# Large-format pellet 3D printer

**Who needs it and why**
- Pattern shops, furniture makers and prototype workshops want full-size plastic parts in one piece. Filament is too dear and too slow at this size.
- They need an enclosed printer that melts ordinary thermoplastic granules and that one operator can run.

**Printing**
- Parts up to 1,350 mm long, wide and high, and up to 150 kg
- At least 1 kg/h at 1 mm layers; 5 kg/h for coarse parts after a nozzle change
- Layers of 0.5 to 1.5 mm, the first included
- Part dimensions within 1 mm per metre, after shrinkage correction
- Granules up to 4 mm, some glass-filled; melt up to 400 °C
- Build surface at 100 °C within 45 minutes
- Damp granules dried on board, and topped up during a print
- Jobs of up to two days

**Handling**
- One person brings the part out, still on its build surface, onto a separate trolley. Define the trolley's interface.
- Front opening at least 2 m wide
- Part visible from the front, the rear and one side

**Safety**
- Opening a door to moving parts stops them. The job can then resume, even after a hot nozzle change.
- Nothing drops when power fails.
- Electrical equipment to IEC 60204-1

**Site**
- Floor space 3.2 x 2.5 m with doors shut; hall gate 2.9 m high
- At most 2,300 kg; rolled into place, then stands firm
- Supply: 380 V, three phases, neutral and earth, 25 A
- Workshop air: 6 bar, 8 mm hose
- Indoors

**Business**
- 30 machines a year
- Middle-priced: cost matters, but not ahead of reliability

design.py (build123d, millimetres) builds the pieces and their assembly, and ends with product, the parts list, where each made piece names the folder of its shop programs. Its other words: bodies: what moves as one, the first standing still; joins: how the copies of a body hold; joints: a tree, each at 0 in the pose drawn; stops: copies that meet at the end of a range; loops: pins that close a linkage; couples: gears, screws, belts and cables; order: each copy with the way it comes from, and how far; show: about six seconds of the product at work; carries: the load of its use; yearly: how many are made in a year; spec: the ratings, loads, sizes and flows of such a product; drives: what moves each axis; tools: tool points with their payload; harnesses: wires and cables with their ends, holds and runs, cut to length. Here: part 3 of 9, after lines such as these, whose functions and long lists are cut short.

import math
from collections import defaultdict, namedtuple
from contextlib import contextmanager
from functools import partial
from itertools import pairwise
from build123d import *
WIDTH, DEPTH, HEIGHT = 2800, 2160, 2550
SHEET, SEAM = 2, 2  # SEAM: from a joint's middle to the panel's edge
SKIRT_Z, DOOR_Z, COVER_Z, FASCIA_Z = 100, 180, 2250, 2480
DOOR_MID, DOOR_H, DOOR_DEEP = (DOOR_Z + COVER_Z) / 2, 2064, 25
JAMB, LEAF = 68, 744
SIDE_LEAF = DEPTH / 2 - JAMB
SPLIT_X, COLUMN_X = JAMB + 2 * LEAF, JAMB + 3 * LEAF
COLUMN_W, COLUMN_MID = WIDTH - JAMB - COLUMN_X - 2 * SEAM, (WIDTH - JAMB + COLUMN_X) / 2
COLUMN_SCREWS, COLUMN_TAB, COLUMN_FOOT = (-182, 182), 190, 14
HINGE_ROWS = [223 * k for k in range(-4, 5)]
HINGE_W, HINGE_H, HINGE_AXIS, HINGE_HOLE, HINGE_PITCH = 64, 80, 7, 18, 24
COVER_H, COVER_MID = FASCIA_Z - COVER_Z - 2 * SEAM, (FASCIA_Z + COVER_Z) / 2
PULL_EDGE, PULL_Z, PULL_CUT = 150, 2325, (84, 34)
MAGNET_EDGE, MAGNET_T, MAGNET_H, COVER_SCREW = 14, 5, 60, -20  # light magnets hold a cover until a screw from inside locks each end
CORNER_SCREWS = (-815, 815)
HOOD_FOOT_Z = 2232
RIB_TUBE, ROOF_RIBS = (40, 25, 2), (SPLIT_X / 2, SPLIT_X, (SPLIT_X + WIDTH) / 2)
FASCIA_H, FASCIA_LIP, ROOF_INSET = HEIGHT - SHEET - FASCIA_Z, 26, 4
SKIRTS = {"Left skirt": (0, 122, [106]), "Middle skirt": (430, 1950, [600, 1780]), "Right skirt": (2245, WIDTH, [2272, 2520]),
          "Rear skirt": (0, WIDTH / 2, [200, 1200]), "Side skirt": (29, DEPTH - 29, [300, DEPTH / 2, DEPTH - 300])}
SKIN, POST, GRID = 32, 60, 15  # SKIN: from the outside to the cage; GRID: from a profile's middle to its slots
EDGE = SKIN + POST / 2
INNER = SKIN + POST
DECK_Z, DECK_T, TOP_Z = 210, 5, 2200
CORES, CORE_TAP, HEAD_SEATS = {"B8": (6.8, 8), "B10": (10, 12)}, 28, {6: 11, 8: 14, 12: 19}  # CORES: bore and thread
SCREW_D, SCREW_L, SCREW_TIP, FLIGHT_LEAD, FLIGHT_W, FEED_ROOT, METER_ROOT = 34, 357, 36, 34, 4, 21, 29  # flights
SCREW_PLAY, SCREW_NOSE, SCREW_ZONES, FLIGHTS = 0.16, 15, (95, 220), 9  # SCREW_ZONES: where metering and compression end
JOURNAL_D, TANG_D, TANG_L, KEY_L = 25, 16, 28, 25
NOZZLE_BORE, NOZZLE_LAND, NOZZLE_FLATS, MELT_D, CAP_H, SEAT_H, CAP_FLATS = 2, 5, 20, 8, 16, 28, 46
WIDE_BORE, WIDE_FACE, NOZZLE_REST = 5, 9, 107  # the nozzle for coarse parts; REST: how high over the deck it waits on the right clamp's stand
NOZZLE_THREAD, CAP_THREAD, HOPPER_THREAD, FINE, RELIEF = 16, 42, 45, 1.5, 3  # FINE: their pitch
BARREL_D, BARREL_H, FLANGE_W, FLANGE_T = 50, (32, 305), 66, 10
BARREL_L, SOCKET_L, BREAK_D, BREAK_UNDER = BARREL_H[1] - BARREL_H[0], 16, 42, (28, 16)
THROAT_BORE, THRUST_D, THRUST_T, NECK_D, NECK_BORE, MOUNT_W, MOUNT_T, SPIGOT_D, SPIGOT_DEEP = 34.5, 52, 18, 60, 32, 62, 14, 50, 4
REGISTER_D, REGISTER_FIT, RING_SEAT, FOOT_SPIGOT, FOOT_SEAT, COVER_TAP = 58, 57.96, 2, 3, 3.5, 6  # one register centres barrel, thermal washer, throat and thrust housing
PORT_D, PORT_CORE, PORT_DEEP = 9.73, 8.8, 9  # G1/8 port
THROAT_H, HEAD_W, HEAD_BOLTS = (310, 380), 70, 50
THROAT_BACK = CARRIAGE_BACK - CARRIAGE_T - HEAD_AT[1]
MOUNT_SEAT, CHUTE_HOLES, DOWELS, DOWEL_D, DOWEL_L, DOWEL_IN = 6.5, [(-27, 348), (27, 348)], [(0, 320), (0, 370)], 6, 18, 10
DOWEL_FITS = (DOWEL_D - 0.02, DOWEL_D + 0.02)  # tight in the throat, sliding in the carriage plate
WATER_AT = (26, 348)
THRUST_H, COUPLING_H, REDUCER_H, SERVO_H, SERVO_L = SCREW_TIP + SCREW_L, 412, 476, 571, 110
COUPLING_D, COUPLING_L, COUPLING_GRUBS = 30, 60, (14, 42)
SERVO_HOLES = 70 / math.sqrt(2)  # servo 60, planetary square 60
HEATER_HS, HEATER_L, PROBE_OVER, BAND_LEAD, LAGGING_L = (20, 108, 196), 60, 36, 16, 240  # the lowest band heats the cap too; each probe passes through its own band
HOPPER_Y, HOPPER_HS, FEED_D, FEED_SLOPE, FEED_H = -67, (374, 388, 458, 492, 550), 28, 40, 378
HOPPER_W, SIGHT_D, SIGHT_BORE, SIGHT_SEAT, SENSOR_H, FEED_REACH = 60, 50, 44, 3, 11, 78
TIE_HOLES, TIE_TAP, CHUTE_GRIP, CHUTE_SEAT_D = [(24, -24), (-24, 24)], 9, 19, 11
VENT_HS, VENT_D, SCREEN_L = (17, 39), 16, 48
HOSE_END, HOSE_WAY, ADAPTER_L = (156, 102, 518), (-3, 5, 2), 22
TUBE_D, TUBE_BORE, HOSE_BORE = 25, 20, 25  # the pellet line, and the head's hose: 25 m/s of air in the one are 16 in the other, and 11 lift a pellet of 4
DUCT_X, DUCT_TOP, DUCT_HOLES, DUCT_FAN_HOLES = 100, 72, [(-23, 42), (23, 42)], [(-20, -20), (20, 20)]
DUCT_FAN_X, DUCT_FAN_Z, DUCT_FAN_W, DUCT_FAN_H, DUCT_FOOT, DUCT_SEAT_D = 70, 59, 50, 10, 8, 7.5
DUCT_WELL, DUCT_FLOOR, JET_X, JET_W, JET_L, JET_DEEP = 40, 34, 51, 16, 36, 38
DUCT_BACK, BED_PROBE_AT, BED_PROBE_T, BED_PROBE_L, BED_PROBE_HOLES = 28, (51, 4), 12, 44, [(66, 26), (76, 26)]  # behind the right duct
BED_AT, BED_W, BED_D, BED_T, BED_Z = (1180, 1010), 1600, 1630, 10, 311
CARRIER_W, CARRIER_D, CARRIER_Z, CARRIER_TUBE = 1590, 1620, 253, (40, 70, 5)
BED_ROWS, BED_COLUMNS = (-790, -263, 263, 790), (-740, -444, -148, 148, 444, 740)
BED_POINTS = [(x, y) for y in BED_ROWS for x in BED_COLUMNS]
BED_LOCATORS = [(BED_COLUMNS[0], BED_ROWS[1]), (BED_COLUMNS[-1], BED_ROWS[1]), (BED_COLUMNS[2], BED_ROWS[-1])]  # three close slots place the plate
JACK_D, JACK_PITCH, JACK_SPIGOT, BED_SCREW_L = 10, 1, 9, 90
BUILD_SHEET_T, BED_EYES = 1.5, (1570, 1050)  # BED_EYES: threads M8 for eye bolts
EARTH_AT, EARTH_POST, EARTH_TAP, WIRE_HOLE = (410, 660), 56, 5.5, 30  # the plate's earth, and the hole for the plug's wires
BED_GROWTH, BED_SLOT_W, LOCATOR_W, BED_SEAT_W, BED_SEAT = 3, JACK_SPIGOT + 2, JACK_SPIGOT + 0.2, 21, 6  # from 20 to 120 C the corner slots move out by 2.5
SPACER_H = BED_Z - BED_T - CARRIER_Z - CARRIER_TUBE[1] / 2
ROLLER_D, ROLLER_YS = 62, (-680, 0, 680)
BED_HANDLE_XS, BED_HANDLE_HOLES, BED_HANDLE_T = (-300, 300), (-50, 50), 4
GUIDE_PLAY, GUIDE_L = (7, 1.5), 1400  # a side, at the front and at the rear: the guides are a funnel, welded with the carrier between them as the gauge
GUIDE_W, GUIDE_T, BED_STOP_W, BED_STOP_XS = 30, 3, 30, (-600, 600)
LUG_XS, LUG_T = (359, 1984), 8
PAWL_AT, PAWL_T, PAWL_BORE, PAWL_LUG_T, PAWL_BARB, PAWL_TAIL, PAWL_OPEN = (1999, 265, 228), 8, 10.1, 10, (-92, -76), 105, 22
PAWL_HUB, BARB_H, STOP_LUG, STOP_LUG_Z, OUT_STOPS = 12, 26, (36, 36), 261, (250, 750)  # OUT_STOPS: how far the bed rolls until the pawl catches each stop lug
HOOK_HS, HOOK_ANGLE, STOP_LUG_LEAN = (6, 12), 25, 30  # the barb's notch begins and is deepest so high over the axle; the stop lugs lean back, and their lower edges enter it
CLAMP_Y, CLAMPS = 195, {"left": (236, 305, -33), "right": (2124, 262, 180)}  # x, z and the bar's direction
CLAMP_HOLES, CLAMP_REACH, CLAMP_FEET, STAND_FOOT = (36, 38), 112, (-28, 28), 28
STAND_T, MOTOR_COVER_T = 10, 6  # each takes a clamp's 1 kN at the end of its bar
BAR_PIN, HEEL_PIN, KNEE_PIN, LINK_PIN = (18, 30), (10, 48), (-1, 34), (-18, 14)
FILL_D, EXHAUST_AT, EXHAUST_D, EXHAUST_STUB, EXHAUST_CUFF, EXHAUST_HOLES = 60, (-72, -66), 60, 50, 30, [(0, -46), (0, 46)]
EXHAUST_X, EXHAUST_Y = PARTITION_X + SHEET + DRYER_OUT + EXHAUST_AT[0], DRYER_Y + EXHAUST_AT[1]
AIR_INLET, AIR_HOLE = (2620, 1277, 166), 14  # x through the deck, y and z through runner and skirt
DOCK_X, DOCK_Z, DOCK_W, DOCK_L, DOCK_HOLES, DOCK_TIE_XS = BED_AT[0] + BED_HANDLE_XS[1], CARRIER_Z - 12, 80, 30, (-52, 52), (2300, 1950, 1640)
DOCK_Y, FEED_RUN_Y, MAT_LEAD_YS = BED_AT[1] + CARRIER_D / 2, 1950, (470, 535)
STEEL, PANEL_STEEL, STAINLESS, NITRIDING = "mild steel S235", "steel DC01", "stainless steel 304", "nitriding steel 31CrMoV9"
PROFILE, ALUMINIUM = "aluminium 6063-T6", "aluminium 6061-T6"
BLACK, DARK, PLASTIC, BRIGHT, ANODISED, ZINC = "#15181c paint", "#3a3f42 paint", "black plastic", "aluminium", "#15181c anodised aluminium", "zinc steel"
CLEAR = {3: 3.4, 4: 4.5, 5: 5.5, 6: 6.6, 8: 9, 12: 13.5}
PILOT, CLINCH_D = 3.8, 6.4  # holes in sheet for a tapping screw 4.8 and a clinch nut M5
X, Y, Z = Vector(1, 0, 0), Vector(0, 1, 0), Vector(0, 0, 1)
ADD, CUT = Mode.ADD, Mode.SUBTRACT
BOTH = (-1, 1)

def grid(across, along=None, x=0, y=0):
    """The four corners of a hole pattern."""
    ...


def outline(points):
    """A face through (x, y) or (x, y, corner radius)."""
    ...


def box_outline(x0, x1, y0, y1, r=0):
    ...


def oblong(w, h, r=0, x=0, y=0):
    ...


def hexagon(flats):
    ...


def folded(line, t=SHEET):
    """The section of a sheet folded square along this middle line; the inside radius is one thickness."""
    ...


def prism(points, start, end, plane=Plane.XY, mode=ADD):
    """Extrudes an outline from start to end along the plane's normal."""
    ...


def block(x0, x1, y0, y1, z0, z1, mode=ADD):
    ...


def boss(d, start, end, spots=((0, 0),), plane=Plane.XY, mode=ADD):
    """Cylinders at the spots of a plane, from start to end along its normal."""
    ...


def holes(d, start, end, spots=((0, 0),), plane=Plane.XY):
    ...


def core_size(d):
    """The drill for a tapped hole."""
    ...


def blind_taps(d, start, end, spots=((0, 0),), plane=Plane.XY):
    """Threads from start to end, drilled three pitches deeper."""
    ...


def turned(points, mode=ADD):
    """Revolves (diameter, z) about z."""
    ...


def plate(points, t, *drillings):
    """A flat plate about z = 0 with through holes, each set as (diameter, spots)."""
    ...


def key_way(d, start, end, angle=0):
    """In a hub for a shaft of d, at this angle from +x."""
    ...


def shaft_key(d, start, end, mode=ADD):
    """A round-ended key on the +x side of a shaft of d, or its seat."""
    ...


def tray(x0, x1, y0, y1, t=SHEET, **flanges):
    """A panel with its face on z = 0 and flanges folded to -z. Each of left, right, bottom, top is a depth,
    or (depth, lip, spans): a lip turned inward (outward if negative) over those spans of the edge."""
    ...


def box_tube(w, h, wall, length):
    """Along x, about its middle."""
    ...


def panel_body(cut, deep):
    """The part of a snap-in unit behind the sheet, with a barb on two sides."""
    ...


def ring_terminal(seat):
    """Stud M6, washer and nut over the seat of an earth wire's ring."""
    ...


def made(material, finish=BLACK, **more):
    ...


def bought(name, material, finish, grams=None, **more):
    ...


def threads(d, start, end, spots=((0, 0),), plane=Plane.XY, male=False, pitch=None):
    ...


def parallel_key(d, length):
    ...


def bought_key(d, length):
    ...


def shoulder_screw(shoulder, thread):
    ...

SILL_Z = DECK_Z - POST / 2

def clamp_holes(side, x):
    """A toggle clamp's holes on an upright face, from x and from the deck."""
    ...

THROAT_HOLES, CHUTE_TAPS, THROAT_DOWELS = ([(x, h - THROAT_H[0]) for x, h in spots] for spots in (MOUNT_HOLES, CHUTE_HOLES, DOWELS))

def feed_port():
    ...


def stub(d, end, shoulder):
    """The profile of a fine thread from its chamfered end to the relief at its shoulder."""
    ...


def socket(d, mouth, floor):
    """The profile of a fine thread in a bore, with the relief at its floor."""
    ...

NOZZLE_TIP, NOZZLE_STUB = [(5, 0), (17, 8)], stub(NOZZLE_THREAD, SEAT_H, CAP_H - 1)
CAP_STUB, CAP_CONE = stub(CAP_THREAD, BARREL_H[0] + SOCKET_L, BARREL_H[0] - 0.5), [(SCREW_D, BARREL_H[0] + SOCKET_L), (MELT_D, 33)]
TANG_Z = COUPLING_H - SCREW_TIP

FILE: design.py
RING_L = THROAT_H[0] - BARREL_H[1] + 2 * RING_SEAT
SCREW_POINT = [(4, 0), (METER_ROOT, SCREW_NOSE - 1), (METER_ROOT, SCREW_NOSE)]
SCREW_SHANK = [(TANG_D - 1, TANG_Z + TANG_L), (TANG_D - 0.02, TANG_Z + TANG_L - 0.5), (TANG_D - 0.02, TANG_Z), (JOURNAL_D - 0.02, TANG_Z), (JOURNAL_D - 0.02, SCREW_L)]
HOUSING_L, HOUSING_SEAT = REDUCER_H - THROAT_H[1], THRUST_H + THRUST_T - THROAT_H[1]
FUNNEL_L, CAP_L, SEPARATOR_L = HOPPER_HS[1] - HOPPER_HS[0], HOPPER_HS[3] - HOPPER_HS[2], HOPPER_HS[4] - HOPPER_HS[3]
FUNNEL_INSIDE = [(SIGHT_D + 0.2, FUNNEL_L + SIGHT_SEAT), (SIGHT_D + 0.2, FUNNEL_L), (SIGHT_BORE, FUNNEL_L), (FEED_D, 1), (FEED_D, 0)]
HOPPER_THREAD_END = CAP_L - 15
SEPARATOR_STUB = stub(HOPPER_THREAD, -12, 0)
SEPARATOR_TOP = [(HOSE_BORE - 1, SEPARATOR_L + 16), (HOSE_BORE + 1, SEPARATOR_L + 14), (HOSE_BORE + 1, SEPARATOR_L), (60, SEPARATOR_L), (62, SEPARATOR_L - 1), (62, 0)]
SEPARATOR_INSIDE = [(38, -12), (38, SEPARATOR_L - 6), (22, SEPARATOR_L - 6), (22, SEPARATOR_L + 16)]


def nozzle(bore, face):
    with BuildPart() as p:  # its end seals on the cap's seat
        turned([(0, 0), (face, 0), NOZZLE_TIP[-1], *NOZZLE_STUB[::-1], (0, SEAT_H)])
        prism(hexagon(NOZZLE_FLATS), NOZZLE_TIP[-1][1], NOZZLE_STUB[-1][1])
        turned([(0, 0), (bore, 0), (bore, NOZZLE_LAND), (MELT_D, NOZZLE_LAND + 0.3 * (MELT_D - bore)), (MELT_D, SEAT_H), (0, SEAT_H)], CUT)
    return p.part


@made("copper", "copper", threads=threads(NOZZLE_THREAD, NOZZLE_STUB[2][1], SEAT_H, male=True, pitch=FINE))
def make_nozzle():
    return nozzle(NOZZLE_BORE, NOZZLE_TIP[0][0])


@made("copper", "copper", threads=threads(NOZZLE_THREAD, NOZZLE_STUB[2][1], SEAT_H, male=True, pitch=FINE))
def make_wide_nozzle():
    return nozzle(WIDE_BORE, WIDE_FACE)


@made(NITRIDING, "steel", threads=threads(NOZZLE_THREAD, CAP_H, SEAT_H - RELIEF, pitch=FINE) + threads(CAP_THREAD, CAP_STUB[2][1], CAP_STUB[0][1], male=True, pitch=FINE))
def make_barrel_cap():
    with BuildPart() as p:
        turned([(BARREL_D, CAP_H), (BARREL_D, CAP_STUB[-1][1]), *CAP_STUB[::-1], *CAP_CONE, (MELT_D, SEAT_H), *socket(NOZZLE_THREAD, CAP_H, SEAT_H)[::-1]])
        for s in BOTH:
            block(s * CAP_FLATS / 2, s * BARREL_D, -20, 20, CAP_H, BARREL_H[0], CUT)
    return p.part


@made(NITRIDING, "steel", threads=threads(CAP_THREAD, 0, SOCKET_L - RELIEF, pitch=FINE))
def make_barrel():
    with BuildPart() as p:
        boss(BARREL_D, 0, BARREL_L)
        prism(oblong(FLANGE_W, FLANGE_W, 5), BARREL_L - FLANGE_T, BARREL_L)
        turned([(0, 0), *socket(CAP_THREAD, 0, SOCKET_L), (SCREW_D, SOCKET_L), (SCREW_D, BARREL_L), (0, BARREL_L)], CUT)
        turned(box_outline(BREAK_D, BARREL_D + 2, *(BARREL_L - u for u in BREAK_UNDER)), CUT)  # heat break
        holes(CLEAR[6], BARREL_L - FLANGE_T, BARREL_L, grid(HEAD_BOLTS))
        holes(REGISTER_D, BARREL_L - RING_SEAT, BARREL_L)
        for d, deep in ((6, 4), (core_size(6), 5.6)):  # thermocouple wells
            holes(d, deep - BARREL_D / 2, -BARREL_D, [(0, h + PROBE_OVER - BARREL_H[0]) for h in HEATER_HS], Plane.XZ)
        for s in BOTH:
            blind_taps(4, s * FLANGE_W / 2, s * (FLANGE_W / 2 - 9.5), [(0, BARREL_L - COVER_TAP)], Plane.YZ)
    return p.part


@made(NITRIDING, "steel")
def make_extruder_screw():
    channel = Plane.XZ * outline(box_outline(FEED_ROOT / 2 - 0.5, SCREW_D / 2 + 1, 0, FLIGHT_LEAD - FLIGHT_W))
    turn = Solid.sweep(channel, Wire([Edge.make_helix(FLIGHT_LEAD, FLIGHT_LEAD, SCREW_D / 2)]), is_frenet=True)
    with BuildPart() as p:  # metering, compression and feed zones from the tip up
        boss(SCREW_D - SCREW_PLAY, SCREW_NOSE, SCREW_L, plane=Plane.XY.rotated((0, 0, 90)))
        for k in range(-1, FLIGHTS):
            add(Pos(0, 0, k * FLIGHT_LEAD - 2) * turn, mode=CUT)
        turned([(0, 0), *SCREW_POINT[:2], (METER_ROOT, SCREW_ZONES[0]), (FEED_ROOT, SCREW_ZONES[1]), (FEED_ROOT, SCREW_L - 10), (0, SCREW_L - 10)])
        turned([(0, TANG_Z + TANG_L), *SCREW_SHANK, (0, SCREW_L)])
        shaft_key(TANG_D, TANG_Z + (TANG_L - KEY_L) / 2, TANG_Z + (TANG_L + KEY_L) / 2, CUT)  # keyed shaft 16
    return p.part


@bought_key(TANG_D, KEY_L)
def make_screw_key():
    return parallel_key(TANG_D, KEY_L)


@bought("rotary shaft seal 34 x 52 x 7", "rubber FKM", "black rubber")
def make_screw_seal():
    lip = SCREW_D - SCREW_PLAY
    with BuildPart() as p:  # it keeps pellet dust out of the thrust bearing
        turned([(THRUST_D, 0), (THRUST_D, 7), (35.5, 7), (lip, 2), (lip, 1.5), (36.5, 1), (37.5, 5.5), (THRUST_D - 3, 5.5), (THRUST_D - 3, 0)])
    return p.part


COUPLING_OUTSIDE = [(COUPLING_D - 1, COUPLING_L), (COUPLING_D, COUPLING_L - 0.5), (COUPLING_D, 0.5), (COUPLING_D - 1, 0)]


@made("steel C45", "blackened steel")
def make_screw_coupling():
    with BuildPart() as p:  # keyed hub 16
        turned([(TANG_D, COUPLING_L), *COUPLING_OUTSIDE, (TANG_D, 0)])
        key_way(TANG_D, 0, COUPLING_L)
        holes(5, -COUPLING_D, 0, [(0, h) for h in COUPLING_GRUBS], Plane.YZ)
    return p.part


@made("ceramic machinable", "white plastic")
def make_thermal_washer():
    with BuildPart() as p:
        turned(box_outline(THROAT_BORE, REGISTER_FIT, 0, RING_L))
    return p.part


@made(ALUMINIUM, BRIGHT)
def make_feed_throat():
    high, water = THROAT_H[1] - THROAT_H[0], [(WATER_AT[0], WATER_AT[1] - THROAT_H[0])]
    with BuildPart() as p:
        block(-HEAD_W / 2, HEAD_W / 2, -HEAD_W / 2, THROAT_BACK, 0, high)
        holes(THROAT_BORE, 0, high)
        holes(REGISTER_D, 0, RING_SEAT)
        holes(REGISTER_D, high - FOOT_SEAT, high)
        feed_port()
        blind_taps(6, 0, 11.5, grid(HEAD_BOLTS))
        blind_taps(6, high, high - 11.5, grid(HEAD_BOLTS))
        holes(CLEAR[6], -HEAD_W, HEAD_W, THROAT_HOLES, Plane.XZ)
        holes(HEAD_SEATS[6], HEAD_W / 2 - MOUNT_SEAT, HEAD_W, THROAT_HOLES, Plane.XZ)
        blind_taps(5, HEAD_W / 2, HEAD_W / 2 - 13, CHUTE_TAPS, Plane.XZ)
        holes(DOWEL_FITS[0], DOWEL_IN + 2 - THROAT_BACK, -THROAT_BACK, THROAT_DOWELS, Plane.XZ)
        holes(PORT_CORE, -HEAD_W, HEAD_W, water, Plane.YZ)
        for s in BOTH:
            holes(PORT_D, s * (HEAD_W / 2 - PORT_DEEP), s * HEAD_W, water, Plane.YZ)
    return p.part


@bought(f"dowel pin {DOWEL_D} m6 x {DOWEL_L}, ISO 8734", "bearing steel 100Cr6", "steel")
def make_head_dowel():
    with BuildPart() as p:  # two of them carry the head and set it upright
        turned([(0, 0), (DOWEL_D - 1, 0), (DOWEL_D, 1), (DOWEL_D, DOWEL_L - 1), (DOWEL_D - 1, DOWEL_L), (0, DOWEL_L)])
    return p.part


@bought("push-in swivel elbow G1/8 for tube 8", "brass CW617N", "chrome", threads=threads(PORT_D, 0, -6, male=True))
def make_coolant_elbow():
    with BuildPart() as p:
        turned([(0, -6), (PORT_D, -6), (PORT_D, 0), (14, 0), (14, 20), (0, 20)])
        boss(13, 0, 20, [(0, 12)], Plane.YZ)
        holes(6, -6, 15)
        holes(8, 0, 20, [(0, 12)], Plane.YZ)
    return p.part


@made(ALUMINIUM, BRIGHT)
def make_thrust_housing():
    with BuildPart() as p:  # planetary square 60 mount
        prism(oblong(FLANGE_W, FLANGE_W, 5), 0, FLANGE_T)
        boss(NECK_D, 0, HOUSING_L)
        boss(REGISTER_FIT, -FOOT_SPIGOT, 0)
        prism(oblong(MOUNT_W, MOUNT_W, 5), HOUSING_L - MOUNT_T, HOUSING_L)
        for d, start, end in ((NECK_BORE, 0, HOUSING_L), (THRUST_D, -FOOT_SPIGOT, HOUSING_SEAT), (SPIGOT_D, HOUSING_L - SPIGOT_DEEP, HOUSING_L)):
            holes(d, start, end)
        holes(CLEAR[6], 0, FLANGE_T, grid(HEAD_BOLTS))
        holes(5, HOUSING_L - MOUNT_T, HOUSING_L, grid(SERVO_HOLES))
        holes(CLEAR[6], -NECK_D, 0, [(0, COUPLING_H + h - THROAT_H[1]) for h in COUPLING_GRUBS], Plane.YZ)  # for the coupling's set screws
    return p.part


THRUST, REDUCER, SERVO = "thrust ball bearing 51305", "planetary reducer, square 60, 50:1", "servo motor 60, 230 V 600 W, 1.9 N m, 3000 rpm, with encoder"


@bought(THRUST, "bearing steel 100Cr6", "steel")
def make_thrust_shaft_washer():
    with BuildPart() as p:  # with the balls and their cage
        turned([(25, 0), (51.5, 0), (51.5, 5), (49, 5), (49, 13), (25, 13)])
    return p.part


@bought(THRUST, "bearing steel 100Cr6", "steel")
def make_thrust_housing_washer():
    with BuildPart() as p:
        turned(box_outline(27, THRUST_D, 13, THRUST_T))
    return p.part


@bought(REDUCER, STEEL, BLACK, 1000, threads=threads(5, SERVO_H - REDUCER_H, SERVO_H - REDUCER_H - 12, grid(SERVO_HOLES)))
def make_reducer_case():
    high = SERVO_H - REDUCER_H
    with BuildPart() as p:  # planetary square 60, servo 60 input
        prism(oblong(62, 62, 5), 0, 8)
        turned([(0, -3), (49.97, -3), (49.97, 0), (59, 0), (59, high), (0, high)])
        prism(oblong(60, 60, 5), high - 28, high)
        turned([(0, -3), (16.1, -3), (16.1, 40), (26.1, 40), (26.1, 88.05), (20, 88.05), (20, high - 4), (50, high - 4), (50, high), (0, high)], CUT)
        holes(CLEAR[5], 0, 8, grid(SERVO_HOLES))
        holes(5, high - 12, high, grid(SERVO_HOLES))
    return p.part


@bought(REDUCER, STEEL, "steel", 150)
def make_reducer_output():
    with BuildPart() as p:
        turned([(0, -35), (15.98, -35), (15.98, 40.05), (26, 40.05), (26, 55.9), (10.1, 55.9), (10.1, 45), (0, 45)])
        shaft_key(TANG_D, -32, -8)
    return p.part


@bought(REDUCER, STEEL, "steel", 80)
def make_reducer_input():
    with BuildPart() as p:
        turned([(0, 45.1), (10, 45.1), (10, 56), (26, 56), (26, 88), (14, 88), (14, 63), (0, 63)])
        key_way(14, 63, 88)
    return p.part


@bought(SERVO, STEEL, BLACK, 1500)
def make_servo_case():
    with BuildPart() as p:  # servo 60
        prism(oblong(60, 60, 4), 0, SERVO_L)
        for x, y in grid(60):
            prism(oblong(21, 21, 5, x, y), 8, SERVO_L, mode=CUT)
        boss(49.97, -3, 0)
        block(-10, 10, 30, 42, 55, 100)  # power and encoder sockets
        holes(CLEAR[5], 0, 8, grid(SERVO_HOLES))
        turned([(0, -3), (14.1, -3), (14.1, 2), (24.1, 2), (24.1, 30), (0, 30)], CUT)
    return p.part


@bought(SERVO, STEEL, "steel", 100)
def make_servo_shaft():
    with BuildPart() as p:
        turned([(0, -30), (14, -30), (14, 2.05), (24, 2.05), (24, 29.95), (0, 29.95)])
        shaft_key(14, -28, -9)
    return p.part


@bought("band heater 50 x 60 with clamp band, probe hole and built-in limit thermocouple, 230 V 500 W", STAINLESS, "stainless steel", 160)
def make_band_heater():
    with BuildPart() as p:
        turned(box_outline(BARREL_D, 57, 0, HEATER_L))
        block(-7, 7, 27, 35, 8, HEATER_L - 8)
        block(-1, 1, 20, 31, 0, HEATER_L, CUT)
        holes(10, -BARREL_D, 0, [(0, PROBE_OVER)], Plane.XZ)
    return p.part


@bought("thermocouple type K, screw-in M6", STAINLESS, "stainless steel", threads=threads(6, 0, -3.5, male=True))
def make_thermocouple():
    with BuildPart() as p:
        turned([(0, -5.5), (4, -5.5), (4, -3.5), (6, -3.5), (6, 10), (0, 10)])
        prism(hexagon(8), 10, 16)
    return p.part


@bought(f"slit ceramic fibre sleeve 57 x 64 x {LAGGING_L}", "ceramic fibre board", "white plastic")
def make_barrel_insulation():
    with BuildPart() as p:
        turned(box_outline(57, 64, 0, LAGGING_L))
        block(-8, 8, 0, 35, 0, LAGGING_L, CUT)
    return p.part


@made(STAINLESS, "stainless steel")
def make_barrel_cover():
    wall = (HEAD_W - SHEET) / 2
    with BuildPart() as p:
        prism(folded([(-wall, 30), (-wall, -wall), (wall, -wall), (wall, 30)]), 12, THROAT_H[0] - 1)
        holes(CLEAR[4], -HEAD_W, HEAD_W, [(0, BARREL_H[1] - COVER_TAP)], Plane.YZ)
        holes(4, -HEAD_W, HEAD_W, DUCT_HOLES, Plane.YZ)
    return p.part


FAN_POCKET = oblong(DUCT_FAN_W + 1, DUCT_FAN_W + 1, 4, DUCT_FAN_X)

def air_duct(probe=False):
    root = HEAD_W / 2
    with BuildPart() as p:  # the fan blows down a well and out of a slot beside the nozzle
        prism([(root, DUCT_FOOT), (62, DUCT_FOOT, 6), (DUCT_X, 34, 6), (DUCT_X, DUCT_TOP), (root, DUCT_TOP)], -DUCT_BACK, DUCT_BACK, Plane.XZ)
        prism(FAN_POCKET, DUCT_FAN_Z, DUCT_TOP, mode=CUT)
        holes(DUCT_WELL, DUCT_FLOOR, DUCT_TOP, [(DUCT_FAN_X, 0)])
        prism(oblong(JET_W, JET_L, JET_W / 2, JET_X), DUCT_FOOT, DUCT_FOOT + JET_DEEP, mode=CUT)
        holes(CLEAR[4], root, DUCT_X, DUCT_HOLES, Plane.YZ)
        holes(DUCT_SEAT_D, root + 56, DUCT_X, DUCT_HOLES, Plane.YZ)
        blind_taps(3, DUCT_FAN_Z, DUCT_FAN_Z - 8, [(DUCT_FAN_X + u, v) for u, v in DUCT_FAN_HOLES])
        if probe:
            blind_taps(4, -DUCT_BACK, 10 - DUCT_BACK, BED_PROBE_HOLES, Plane.XZ)
    return p.part


@made(ALUMINIUM, ANODISED)
def make_air_duct():
    return air_duct()


@made(ALUMINIUM, ANODISED)
def make_probe_duct():
    return air_duct(probe=True)


@bought("inductive bed probe 24 V, 8 mm on aluminium, temperature-compensated to 150 C, normally closed", STAINLESS, "blackened steel", 45)
def make_bed_probe():
    x, face = BED_PROBE_AT
    with BuildPart() as p:  # it trips with the cold nozzle 2.5 over the build sheet: it finds and maps the bed, and is Z's lower limit until it has
        prism(box_outline(x - 9, x + 9, face, face + BED_PROBE_L, 1), -DUCT_BACK - BED_PROBE_T, -DUCT_BACK, Plane.XZ)
        prism(box_outline(x, BED_PROBE_HOLES[1][0] + 6, 19, 33, 2), -DUCT_BACK - BED_PROBE_T, -DUCT_BACK, Plane.XZ)
        holes(CLEAR[4], -DUCT_BACK - BED_PROBE_T, -DUCT_BACK, BED_PROBE_HOLES, Plane.XZ)
    return p.part


def axial_fan(size, high, hole, spots):
    with BuildPart() as p:  # the rotor is drawn with its frame
        prism(oblong(size, size, size / 16), 0, high)
        holes(size - 4, 0, high)
        boss(0.4 * size, 0, high - 1)
        block(1 - size / 2, size / 2 - 1, -size / 40, size / 40, 0, 1)
        with Locations(*[Rot(0, 0, 72 * k + 18) * Pos(0.31 * size, 0, high / 2) * Rot(30, 0, 0) for k in range(5)]):
            Box(0.26 * size, 0.2 * size, 1)
        holes(hole, 0, high, spots)
    return p.part


@bought("all-metal fan 50 x 10 for hot air with finger guard, 24 V 2 W", "aluminium A380", BLACK, 40)
def make_part_fan():
    fan = axial_fan(DUCT_FAN_W, DUCT_FAN_H, CLEAR[3], grid(40))
    with BuildPart() as p:
        add(fan)
        for angle in (0, 90):
            prism(oblong(DUCT_FAN_W, 2), DUCT_FAN_H, DUCT_FAN_H + 1.5, Plane.XY.rotated((0, 0, angle)))
        for d in range(10, DUCT_FAN_W, 10):
            turned(box_outline(d, d + 3, DUCT_FAN_H, DUCT_FAN_H + 1.5))
    return p.part


@made(ALUMINIUM, ANODISED)
def make_feed_chute():
    back, front, top = -HEAD_W / 2, HOPPER_Y - HOPPER_W / 2, HOPPER_HS[0] - THROAT_H[0]
    with BuildPart() as p:  # the throat's water cools it too, so that the pellets don't soften in it
        prism([(back, 0), (back - 22, 0, 8), (front, 34, 8), (front, top), (back, top)], -HEAD_W / 2, HEAD_W / 2, Plane.YZ)
        feed_port()
        blind_taps(4, top, top - TIE_TAP, [(u, HOPPER_Y + v) for u, v in TIE_HOLES])
        holes(CLEAR[5], -back, -front, CHUTE_TAPS, Plane.XZ)
        holes(CHUTE_SEAT_D, CHUTE_GRIP - back, -front, CHUTE_TAPS, Plane.XZ)
    return p.part


@made(ALUMINIUM, BRIGHT)
def make_hopper_funnel():
    with BuildPart() as p:
        turned([(HOPPER_W, 0), (HOPPER_W, FUNNEL_L + SIGHT_SEAT), *FUNNEL_INSIDE])
    return p.part


@made("PC", "clear")
def make_sight_tube():
    with BuildPart() as p:
        turned(box_outline(SIGHT_BORE, SIGHT_D, 0, HOPPER_HS[2] - HOPPER_HS[1] + SIGHT_SEAT))
    return p.part


@made(ALUMINIUM, ANODISED, threads=threads(HOPPER_THREAD, CAP_L, HOPPER_THREAD_END, pitch=FINE))
def make_hopper_cap():
    with BuildPart() as p:
        prism(oblong(HOPPER_W, HOPPER_W, 4), 0, CAP_L)
        for d, start, end in ((HOPPER_THREAD - FINE, 0, CAP_L), (SIGHT_D + 0.2, 0, SIGHT_SEAT), (HOPPER_THREAD, HOPPER_THREAD_END, CAP_L)):
            holes(d, start, end)
        holes(CLEAR[4], 0, CAP_L, TIE_HOLES)
        holes(8, 8, CAP_L, TIE_HOLES)
        holes(8, 0, HOPPER_W, [(0, SENSOR_H)], Plane.YZ)  # sensor M8
    return p.part


@bought("optical level sensor M8, 24 V", STAINLESS, "#d9772a plastic", 15, threads=threads(8, 0, -8, male=True, pitch=1))
def make_level_sensor():
    with BuildPart() as p:
        boss(8, -8, 20)
        prism(hexagon(12), 0, 4)
    return p.part


@made(ALUMINIUM, BRIGHT, threads=threads(HOPPER_THREAD, -RELIEF, SEPARATOR_STUB[0][1], male=True, pitch=FINE))
def make_air_separator():
    with BuildPart() as p:
        turned([*SEPARATOR_STUB, *SEPARATOR_TOP[::-1], *SEPARATOR_INSIDE[::-1]])
        holes(VENT_D, -HOPPER_W, 0, [(0, h) for h in VENT_HS], Plane.XZ)
    return p.part


@bought(f"wire mesh sleeve 38 x {SCREEN_L}, mesh 0.8", STAINLESS, "stainless steel", 6, flexible=True)
def make_vent_screen():
    room, roof = SEPARATOR_INSIDE[1]
    with BuildPart() as p:  # the conveying air leaves through it; it is open at the seam and springs against the bore
        turned(box_outline(room - 0.9, room + 0.1, roof - SCREEN_L, roof))
        block(-1, 1, -room, 0, roof - SCREEN_L, roof, CUT)
    return p.part


@bought(f"spiral pellet hose {HOSE_BORE} x 35, antistatic polyurethane, heavy wall", "TPU", "#c9d2d8 plastic")
def make_pellet_hose():
    cuff = Vector(HOSE_WAY).normalized() * 17
    end = Vector(HOSE_END) - Vector(0, HOPPER_Y, HOPPER_HS[4]) - cuff
    way = Edge.make_bezier((0, 0, 17), (0, 0, 90), (90, 45, 160), (240, 105, 95), end - cuff * 4, end)
    stations = [Plane((0, 0, 0), X, Z)]
    for k in range(81):
        here, ahead = way.position_at(k / 80), way.tangent_at(k / 80)
        stations.append(Plane(here, stations[-1].x_dir - ahead * stations[-1].x_dir.dot(ahead), ahead))
    stations.append(stations[-1].offset(16.5))
    ribs = [34, 34, *[35.5 if k % 2 else 32.5 for k in range(79)], 34, 34]
    with BuildPart() as p:
        add(Solid.make_loft([Wire.make_circle(d / 2, s) for d, s in zip(ribs, stations)], ruled=True), clean=False)
        add(Solid.make_loft([Wire.make_circle(HOSE_BORE / 2, s) for s in [stations[0].offset(-1), *stations[1:-1:4], stations[-1].offset(1)]], ruled=True), clean=False, mode=CUT)
    return p.part


@bought(f"hose adapter: spigot for hose {HOSE_BORE}, screw cuff for spiral hose {TUBE_BORE} x {TUBE_D}", ALUMINIUM, BRIGHT)
def make_hose_adapter():
    with BuildPart() as p:
        turned([(HOSE_BORE - 3, -16), (HOSE_BORE - 1, -16), (HOSE_BORE + 1, -13), (HOSE_BORE + 1, 0), (32, 0), (32, ADAPTER_L), (TUBE_D, ADAPTER_L), (TUBE_D, 2), (TUBE_BORE, 2), (TUBE_BORE, 0)])
    return p.part


@bought("hose clip 32 to 40", STAINLESS, "stainless steel")
def make_hose_clip():
    with BuildPart() as p:
        turned(box_outline(34, 36, 0, 9))
        boss(8, -9, 9, [(21.5, 4.5)], Plane.XZ)
    return p.part


# ---------------------------------------------------------------- bed
@made(STEEL)
def make_carrier_side():
    with BuildPart() as p:
        box_tube(*CARRIER_TUBE, CARRIER_D)
        holes(12, -CARRIER_TUBE[0], CARRIER_TUBE[0], [(y, DECK_Z + ROLLER_D / 2 - CARRIER_Z) for y in ROLLER_YS], Plane.XZ)  # both walls carry a roller's stud
    return p.part


@made(STEEL)
def make_carrier_cross_tube():
    with BuildPart() as p:
        box_tube(*CARRIER_TUBE, CARRIER_W - 2 * CARRIER_TUBE[0])
        holes(JACK_D, 0, CARRIER_TUBE[1], [(x, 0) for x in BED_COLUMNS])
        holes(5, -CARRIER_TUBE[1], 0, [(x, 0) for x in BED_COLUMNS])
        holes(5, 0, CARRIER_TUBE[0], [(x + u, -12) for x in BED_HANDLE_XS for u in BED_HANDLE_HOLES], Plane.XZ)
        holes(WIRE_HOLE, -CARRIER_TUBE[0], CARRIER_TUBE[0], [(BED_HANDLE_XS[0], DOCK_Z - CARRIER_Z)], Plane.XZ)  # in the rear tube the plug's wires pass here
    return p.part


@made(STEEL)
def make_clamp_lug():
    with BuildPart() as p:
        plate(oblong(82, 54, 3), LUG_T)
    return p.part


@made(STEEL)
def make_stop_lug():
    with BuildPart() as p:
        plate(oblong(*STOP_LUG), LUG_T)
    return p.part


@bought("stud roller 62 x 25 on ball bearings, stud M12 x 40 of class 8.8", "PA6", PLASTIC, 200, threads=threads(12, 0, -40, male=True))
def make_bed_roller():
    with BuildPart() as p:  # the wheel is drawn with its stud
        turned([(0, -40), (12, -40), (12, 0), (20, 0), (20, 2), (ROLLER_D, 2, 2), (ROLLER_D, 23, 2), (20, 23), (20, 25), (0, 25)])
        prism(hexagon(13), 25, 30)
    return p.part


@bought("folding chest handle 120, heat-insulating", "PA6-GF30", PLASTIC)
def make_bed_handle():
    with BuildPart() as p:
        prism(oblong(124, 50, 4), 0, BED_HANDLE_T)
        prism([(-42, 20), (-42, -22, 10), (42, -22, 10), (42, 20), (35, 20), (35, -15, 4), (-35, -15, 4), (-35, 20)], BED_HANDLE_T, BED_HANDLE_T + 8)
        boss(10, -48, 48, [(18, BED_HANDLE_T + 4)], Plane.YZ)
        holes(CLEAR[5], 0, BED_HANDLE_T, [(u, -12) for u in BED_HANDLE_HOLES])
    return p.part


@bought("hollow levelling screw M10 x 1, flange 24, spigot 9, hexagon 6 through", STAINLESS, "stainless steel", threads=threads(JACK_D, SPACER_H - 4, -12, male=True, pitch=JACK_PITCH))
def make_bed_jack():
    top = SPACER_H + 3
    with BuildPart() as p:  # a key from above, through the plate, sets its height within 2 either way; the bed screw then locks it
        turned([(0, -12), (JACK_D, -12), (JACK_D, SPACER_H - 4), (24, SPACER_H - 4), (24, SPACER_H), (JACK_SPIGOT, SPACER_H), (JACK_SPIGOT, top - 0.5), (JACK_SPIGOT - 1, top), (0, top)])
        prism(hexagon(6), -12, top, mode=CUT)
    return p.part


@bought(f"low-head screw M5 x {BED_SCREW_L} with captive washer 18 and disc spring 15, 600 N", STAINLESS, "stainless steel", threads=threads(5, 24 - BED_SCREW_L, 2 - BED_SCREW_L, male=True))
def make_bed_screw():
    tip = 2 - BED_SCREW_L
    with BuildPart() as p:  # it passes through its jack into the tube's lower wall; its spring holds the plate down and lets it slide
        turned([(0, tip), (4, tip), (5, tip + 0.5), (5, 0), (18, 0), (18, 1), (15, 1), (15, 1.7), (8.5, 2), (8.5, 5.5), (0, 5.5)])
        prism(hexagon(3), 3, 5.5, mode=CUT)
    return p.part


@bought(f"earth post M5 to M6, hexagon 13 x {EARTH_POST}, with toothed washers and nut", "brass CW617N", "chrome", threads=threads(5, 0, -4.3, male=True))
def make_earth_post():
    with BuildPart() as p:  # it stands on a spot that is masked in anodising; washers and nut are drawn with it
        boss(5, -4.3, 0)
        prism(hexagon(13), 0, EARTH_POST)
        ring_terminal(EARTH_POST)
    return p.part


@bought(f"sleeve grommet {WIRE_HOLE} x {CARRIER_TUBE[0]}", "silicone", "black rubber")
def make_bed_grommet():
    with BuildPart() as p:
        turned([(WIRE_HOLE, -CARRIER_TUBE[0]), (WIRE_HOLE, 0), (WIRE_HOLE + 4, 0), (WIRE_HOLE + 4, 2), (WIRE_HOLE - 3, 2, 1), (WIRE_HOLE - 3, -CARRIER_TUBE[0])])
    return p.part


def bed_slots(w, close=None):
    """They point away from the plate's middle, which so stays put as the plate grows with heat. close: the width of the three that place it."""
    def slot(x, y):
        wide = close if close and (x, y) in BED_LOCATORS else w
        return [(*tuple(Vector(x, y) + Vector(u, v).rotate(Axis.Z, math.degrees(math.atan2(y, x))))[:2], r) for u, v, r in oblong(w + 2 * BED_GROWTH, wide, wide / 2)]

    return [slot(x, y) for x, y in BED_POINTS]


@made("aluminium tooling plate", BRIGHT)
def make_bed_plate():
    with BuildPart() as p:
        prism(oblong(BED_W, BED_D, 4), -BED_T, 0)
        for slot, seat in zip(bed_slots(BED_SLOT_W, LOCATOR_W), bed_slots(BED_SEAT_W)):
            prism(slot, -BED_T, 0, mode=CUT)
            prism(seat, -BED_SEAT, 0, mode=CUT)
        blind_taps(5, -BED_T, EARTH_TAP - BED_T, [EARTH_AT])
        holes(8, -BED_T, 0, grid(*BED_EYES))
    return p.part


@bought(f"glass-epoxy build sheet {BED_W - 2 * SEAM} x {BED_D - 2 * SEAM} x {BUILD_SHEET_T} for 155 C, with peelable silicone adhesive", "G10", "#7d8583 plastic")
def make_build_sheet():
    with BuildPart() as p:  # it is laid once the plate is level, and covers the screws
        prism(oblong(BED_W - 2 * SEAM, BED_D - 2 * SEAM, 4), 0, BUILD_SHEET_T)
    return p.part


def heating_mat(outer, inner=0):
    with BuildPart() as p:
        prism(oblong(outer, outer, 10), -2, 0)
        if inner:
            prism(oblong(inner, inner, 10), -2, 0, mode=CUT)
        holes(30, -2, 0, [*BED_POINTS, EARTH_AT])
    return p.part


@bought("silicone heating mat 400 V 3600 W with thermocouple and thermal cut-out", "silicone", "#c8552b rubber")
def make_inner_heating_mat():
    return heating_mat(1000)


@bought("silicone heating mat 400 V 4800 W with thermocouple and thermal cut-out", "silicone", "#c8552b rubber")
def make_outer_heating_mat():
    return heating_mat(1540, 1010)


@bought("insulating board 1420 x 480 x 25", "ceramic fibre board", "light grey plastic")
def make_bed_insulation():
    with BuildPart() as p:
        block(-710, 710, -240, 240, -25, 0)
        holes(20, -25, 0, [(x, y - sum(BED_ROWS[2:]) / 2) for x, y in (EARTH_AT, *((BED_HANDLE_XS[1], y) for y in MAT_LEAD_YS))])
    return p.part


@made(STEEL, DARK)
def make_bed_guide():
    with BuildPart() as p:
        prism([(0, 0), (GUIDE_W, 0), (GUIDE_W, GUIDE_T), (GUIDE_T, GUIDE_T), (GUIDE_T, GUIDE_W), (0, GUIDE_W)], -GUIDE_L / 2, GUIDE_L / 2, Plane.XZ)
    return p.part


@made(STEEL)
def make_bed_stop():
    with BuildPart() as p:
        prism(oblong(60, BED_STOP_W), 0, BED_STOP_W)
    return p.part


def hook_face(h):
    """The place of the barb's undercut face along the pawl, so high over the axle."""
    return PAWL_BARB[1] - (BARB_H - h) * math.tan(math.radians(HOOK_ANGLE))


@made(STEEL)
def make_bed_pawl():
    """Its tail's weight holds the barb up in front of the right clamp lug, so that the unclamped bed can't roll out.
    Pressed down by hand, it rises again and hooks over the next stop lug, whose pull draws it shut. The docked dolly's tongue pushes the leg back, and holds it down for the whole way."""
    (front, rear), under, angle = PAWL_BARB, DECK_Z - DECK_T - PAWL_AT[2], math.radians(PAWL_OPEN)
    heel = (under - PAWL_TAIL * math.sin(angle)) / math.cos(angle)
    with BuildPart() as p:
        plate([(front - 16, under), (front - 16, under - 12, 4), (-30, -60, 10), (-30, -160, 6), (0, -160, 6), (0, -140, 6), (PAWL_TAIL, -140, 6), (PAWL_TAIL, heel), (14, -50, 6),
               (14, PAWL_HUB, 10), (-14, PAWL_HUB, 10), (-30, -8, 6), (rear, -8, 4), (rear, HOOK_HS[0], 2), (hook_face(HOOK_HS[1]), HOOK_HS[1], 2),
               (rear, BARB_H, 2), (front, BARB_H, 4), (front, under, 1.5)], PAWL_T, (PAWL_BORE, [(0, 0)]))
    return p.part


@made(STEEL, DARK)
def make_pawl_lug():
    foot = DECK_Z - PAWL_AT[2]
    with BuildPart() as p:
        plate([(-25, foot), (25, foot), (14, PAWL_HUB, 8), (-14, PAWL_HUB, 8)], PAWL_LUG_T, (8, [(0, 0)]))
    return p.part


@bought(f"shoulder screw 10 x {PAWL_LUG_T}, M8 x 10", STEEL, ZINC, threads=threads(8, 0, -10, male=True))
def make_pawl_axle():
    return shoulder_screw(PAWL_LUG_T, 10)


@made(STEEL, threads=threads(NOZZLE_THREAD, STAND_T / 2, -STAND_T / 2, [(0, NOZZLE_REST)], pitch=FINE))
def make_clamp_stand():
    with BuildPart() as p:  # the wide nozzle is kept in its upper hole
        plate([(-38, 0), (38, 0), (38, 125, 5), (-38, 125, 5)], STAND_T, (6, clamp_holes("right", CLAMPS["right"][0])), (NOZZLE_THREAD, [(0, NOZZLE_REST)]))
    return p.part


TOGGLE = "horizontal toggle clamp, 2.3 kN"


def strap(a, b, wide, start, end):
    """A round-ended link of the toggle clamp from pin a to pin b."""
    slant = math.degrees(math.atan2(b[1] - a[1], b[0] - a[0]))
    prism(box_outline(-wide / 2, math.dist(a, b) + wide / 2, -wide / 2, wide / 2, wide / 2), start, end, Plane(Plane.XZ.location * Pos(*a) * Rot(0, 0, slant)))


@bought(TOGGLE, STEEL, ZINC)
def make_toggle_base():
    with BuildPart() as p:
        for s in BOTH:
            prism(box_outline(-30, 30, min(s * 5.4, s * 28), max(s * 5.4, s * 28), 4), 0, 3)
            prism([(-26, 0), (26, 0), (26, 38, 6), (10, 38, 6), (-26, 20, 6)], s * 5.4, s * 8.4, Plane.XZ)
        boss(6, -10, 10, [BAR_PIN, LINK_PIN], Plane.XZ)
        holes(CLEAR[6], 0, 3, grid(*CLAMP_HOLES))
    return p.part


@bought(TOGGLE, STEEL, ZINC)
def make_toggle_bar():
    pad = CLAMP_Y - (BED_AT[1] - CARRIER_D / 2 - LUG_T)
    with BuildPart() as p:
        for s in BOTH:
            strap(BAR_PIN, (CLAMP_REACH + 4, BAR_PIN[1]), 15, s * 2.2, s * 5.2)
            strap(BAR_PIN, HEEL_PIN, 11, s * 2.2, s * 5.2)
        boss(5, -5.2, 5.2, [HEEL_PIN], Plane.XZ)
        holes(6.1, -6, 6, [BAR_PIN], Plane.XZ)
        for d, start, end in ((8, pad, 52), (16, pad, pad + 7), (20, 18, 23), (20, 37, 42)):  # spindle, pad and nuts
            boss(d, start, end, [(CLAMP_REACH, 0)])
    return p.part


@bought(TOGGLE, STEEL, ZINC)
def make_toggle_link():
    with BuildPart() as p:
        for s in BOTH:
            strap(LINK_PIN, KNEE_PIN, 11, s * 2.2, s * 5.2)
        boss(5, -5.2, 5.2, [KNEE_PIN], Plane.XZ)
        holes(6.1, -6, 6, [LINK_PIN], Plane.XZ)
    return p.part


@bought(TOGGLE, STEEL, ZINC)
def make_toggle_lever():
    nose = BAR_PIN[0] - 3
    with BuildPart() as p:  # just past the dead centre its nose meets the bar's pin
        prism([(-140, 42), (-20, 42), (-6, 28, 4), (nose, 28, 1), (nose, 54, 5), (-140, 54)], -2, 2, Plane.XZ)
        holes(5.1, -2, 2, [HEEL_PIN, KNEE_PIN], Plane.XZ)
    return p.part


@bought(TOGGLE, "PVC", "#c8202c plastic")
def make_toggle_grip():
    with BuildPart() as p:
        prism(oblong(18, 22, 7, 0, 48), -153, -62, Plane.YZ)
        block(-140, -62, -2, 2, 42, 54, CUT)
    return p.part


# ---------------------------------------------------------------- fixed skin; panels have their face on z = 0
SKIRT_MID = (SKIRT_Z + DOOR_Z) / 2


def skirt(name, screw_z=SILL_Z + GRID, column=None, inlet=False):
    start, end, spots = SKIRTS[name]
    mid, half, high = (start + end) / 2, (end - start) / 2, (DOOR_Z - SKIRT_Z) / 2
    with BuildPart() as p:
        tray(-half, half, -high, high, left=28, right=28, bottom=20, top=(SKIN, -25, [(u - mid - 11, u - mid + 11) for u in spots]))
        holes(CLEAR[5], -SKIN, -20, [(u - mid, screw_z - SKIRT_MID) for u in spots])
        if column:
            holes(PILOT, -high, 0, [(column + u - mid, -COLUMN_FOOT) for u in COLUMN_SCREWS], Plane.XZ)
        if inlet:
            holes(AIR_HOLE, -SHEET, 0, [(AIR_INLET[1] - mid, AIR_INLET[2] - SKIRT_MID)])
    return p.part


@made(PANEL_STEEL)
def make_left_skirt():
    return skirt("Left skirt")


@made(PANEL_STEEL)
def make_middle_skirt():
    return skirt("Middle skirt")


@made(PANEL_STEEL)
def make_right_skirt():
    return skirt("Right skirt", column=COLUMN_MID)


@made(PANEL_STEEL)
def make_rear_skirt():
    return skirt("Rear skirt", column=WIDTH - COLUMN_MID)


@made(PANEL_STEEL)
def make_side_skirt():
    return skirt("Side skirt", SILL_Z + GRID - 2, inlet=True)


def hinge_holes(u):
    return [(u, v + k * HINGE_PITCH) for v in HINGE_ROWS for k in (-1, 0, 1)]


def corner_section(lips):
    """Two faces, two returns and, with lips, the strips that lie on the post."""
    leg = [(1, 1), (JAMB - SEAM - 1, 1), *([(JAMB - SEAM - 1, SKIN - 1), (INNER, SKIN - 1)] if lips else [(JAMB - SEAM - 1, SKIN - 2 * SHEET)])]
    return folded([(v, u) for u, v in leg[:0:-1]] + leg)


def corner_cover(hinged):
    half = (COVER_Z - DOOR_Z) / 2
    with BuildPart() as p:
        prism(corner_section(False), -half, half)
        for v in CORNER_SCREWS:
            prism(corner_section(True), v - 60, v + 60)
        for plane in (Plane.XZ, Plane.YZ):
            holes(CLEAR[5], -SKIN, SKIN, [(EDGE + GRID, v) for v in CORNER_SCREWS], plane)
        for plane in hinged:
            holes(5, -SHEET, SHEET, hinge_holes(JAMB - HINGE_HOLE), plane)
    return p.part


@made(PANEL_STEEL)
def make_left_corner_cover():
    return corner_cover([Plane.XZ, Plane.YZ])


@made(PANEL_STEEL)
def make_right_corner_cover():
    return corner_cover([Plane.XZ])


@made(PANEL_STEEL)
def make_hood_corner():
    top = HEIGHT - SHEET - 1 - COVER_Z
    with BuildPart() as p:
        prism(corner_section(True), 1, FASCIA_Z - COVER_Z)
        prism(folded([(SKIN - 1, HOOD_FOOT_Z - COVER_Z), (SKIN - 1, top), (SKIN + 30, top)]), JAMB, INNER, Plane.YZ)
        block(SKIN - SHEET, SKIN, JAMB, INNER, HOOD_FOOT_Z - COVER_Z, 1)
        for plane in (Plane.XZ, Plane.YZ):
            holes(CLEAR[5], -SKIN, SKIN, [(EDGE + GRID, TOP_Z + 3 * GRID - COVER_Z)], plane)
            holes(5, -SKIN, SKIN, [(JAMB + MAGNET_EDGE, COVER_MID - COVER_Z)], plane)
            holes(CLEAR[5], -SKIN, SKIN, [(JAMB + MAGNET_EDGE, COVER_MID + COVER_SCREW - COVER_Z)], plane)
    return p.part


@made(PANEL_STEEL)
def make_hood_mullion():
    top = HEIGHT - SHEET - 1 - COVER_MID
    with BuildPart() as p:
        prism(folded([(HOOD_FOOT_Z - COVER_MID, 1), (top, 1), (top, -30)]), -25, 25, Plane.YZ)
        holes(CLEAR[5], 0, SHEET, [(0, TOP_Z + 3 * GRID - COVER_MID), *[(s * MAGNET_EDGE, COVER_SCREW) for s in BOTH]])
        holes(5, 0, SHEET)
    return p.part


def fascia(start, end, *corners):
    """A channel along x with its face on y = 0; beyond a relief, the face alone runs on to each corner."""
    flange = (FASCIA_H - SHEET) / 2
    with BuildPart() as p:
        prism(folded([(FASCIA_LIP, -flange), (1, -flange), (1, flange), (FASCIA_LIP, flange)]), start, end, Plane.YZ)
        for s, root, corner in zip(BOTH, (start, end), corners):
            block(root, corner, 0, SHEET, 2 * SHEET - flange, flange - 2 * SHEET)
            block(root + s * SHEET, corner, 0, SHEET, -FASCIA_H / 2, FASCIA_H / 2)
    return p.part


@made(PANEL_STEEL)
def make_long_fascia():
    return fascia(FASCIA_LIP, SPLIT_X - 0.5, 0)


@made(PANEL_STEEL)
def make_short_fascia():
    return fascia(FASCIA_LIP, WIDTH - SPLIT_X - 0.5, 0)


@made(PANEL_STEEL)
def make_side_fascia():
    return fascia(JAMB, DEPTH - JAMB, SHEET, DEPTH - SHEET)


def roof(w, *drillings):
    """The outer end lies at x = 0, the seam at w."""
    with BuildPart() as p:
        plate(box_outline(ROOF_INSET, w - 0.5, ROOF_INSET - DEPTH / 2, DEPTH / 2 - ROOF_INSET), SHEET, *drillings)
    return p.part


@made(PANEL_STEEL)
def make_left_roof():
    return roof(SPLIT_X)


@made(PANEL_STEEL)
def make_right_roof():
    x, y = WIDTH - EXHAUST_X, DEPTH / 2 - EXHAUST_Y
    return roof(WIDTH - SPLIT_X, (EXHAUST_D, [(x, y)]), (CLEAR[5], [(x + u, y + v) for u, v in EXHAUST_HOLES]))


@made(STEEL)
def make_roof_rib():
    with BuildPart() as p:
        box_tube(*RIB_TUBE, DEPTH - 2 * INNER)
    return p.part


def upper_cover(pitch):
    half, high = pitch / 2 - SEAM, COVER_H / 2
    end = (SKIN - SHEET - MAGNET_T, 24, [(-MAGNET_H, MAGNET_H / 2 - 2 * SHEET)])
    with BuildPart() as p:
        tray(-half, half, -high, high, left=end, right=end, bottom=20, top=20)
        for s in BOTH:
            block(s * half, s * (half - SHEET), MAGNET_H / 2, MAGNET_H, SHEET + 0.5 - SKIN, -20)  # this tongue rests on the magnet and takes the weight
            prism(oblong(*PULL_CUT, 0, s * (pitch / 2 - PULL_EDGE), PULL_Z - COVER_MID), -SHEET, 0, mode=CUT)
            holes(5, -SKIN, -20, [(s * (pitch / 2 - MAGNET_EDGE), COVER_SCREW)])
    return p.part


@made(PANEL_STEEL)
def make_long_cover():
    return upper_cover(SPLIT_X - JAMB)


@made(PANEL_STEEL)
def make_short_cover():
    return upper_cover(WIDTH - JAMB - SPLIT_X)


@made(PANEL_STEEL)
def make_side_cover():
    return upper_cover(SIDE_LEAF)


@bought("snap-in recessed pull 92 x 42", "ABS", "#4a525a plastic")
def make_recessed_pull():
    with BuildPart() as p:
        prism(oblong(92, 42, 4), 0, 2.5)
        panel_body(PULL_CUT, 18)
        prism(oblong(80, 30, 2), -16.5, 3, mode=CUT)
        block(-41, 41, 7, 16, 0.5, 2.5)  # finger lip
    return p.part


def channel_magnet(w, screws_at):
    with BuildPart() as p:
        prism(oblong(w, MAGNET_H), 0, MAGNET_T)
        boss(5, -6, 0)
        holes(CLEAR[5], 0, MAGNET_T, [(u, COVER_SCREW) for u in screws_at])
    return p.part


@bought("ferrite catch magnet 60 x 24 x 5 with stud M5 and one hole, 25 N", STEEL, ZINC, threads=threads(5, 0, -6, male=True))
def make_corner_magnet():
    return channel_magnet(24, [0])


@bought("ferrite catch magnet 60 x 48 x 5 with stud M5 and two holes, 50 N", STEEL, ZINC, threads=threads(5, 0, -6, male=True))
def make_mullion_magnet():
    return channel_magnet(48, [-MAGNET_EDGE, MAGNET_EDGE])


def on_column(spot):
    return spot[0] - COLUMN_MID, spot[1] - DOOR_MID


def column_panel(hinge_side):
    half = COLUMN_W / 2
    tray(-half, half, DOOR_Z - DOOR_MID, DOOR_H / 2, left=DOOR_DEEP, right=DOOR_DEEP, bottom=DOOR_DEEP, top=(SKIN, 28, [(-COLUMN_TAB, COLUMN_TAB)]))
    for s in BOTH:
        block(s * COLUMN_TAB, s * half, 0, DOOR_H, -SKIN, -DOOR_DEEP, CUT)
    holes(5, -SHEET, 0, hinge_holes(hinge_side * (half + SEAM - HINGE_HOLE)))
    holes(CLEAR[5], -SKIN, -20, [(u, TOP_Z + POST / 2 - DOOR_MID) for u in COLUMN_SCREWS])
    holes(CLEAR[5], 0, DOOR_MID, [(u, -COLUMN_FOOT) for u in COLUMN_SCREWS], Plane.XZ)
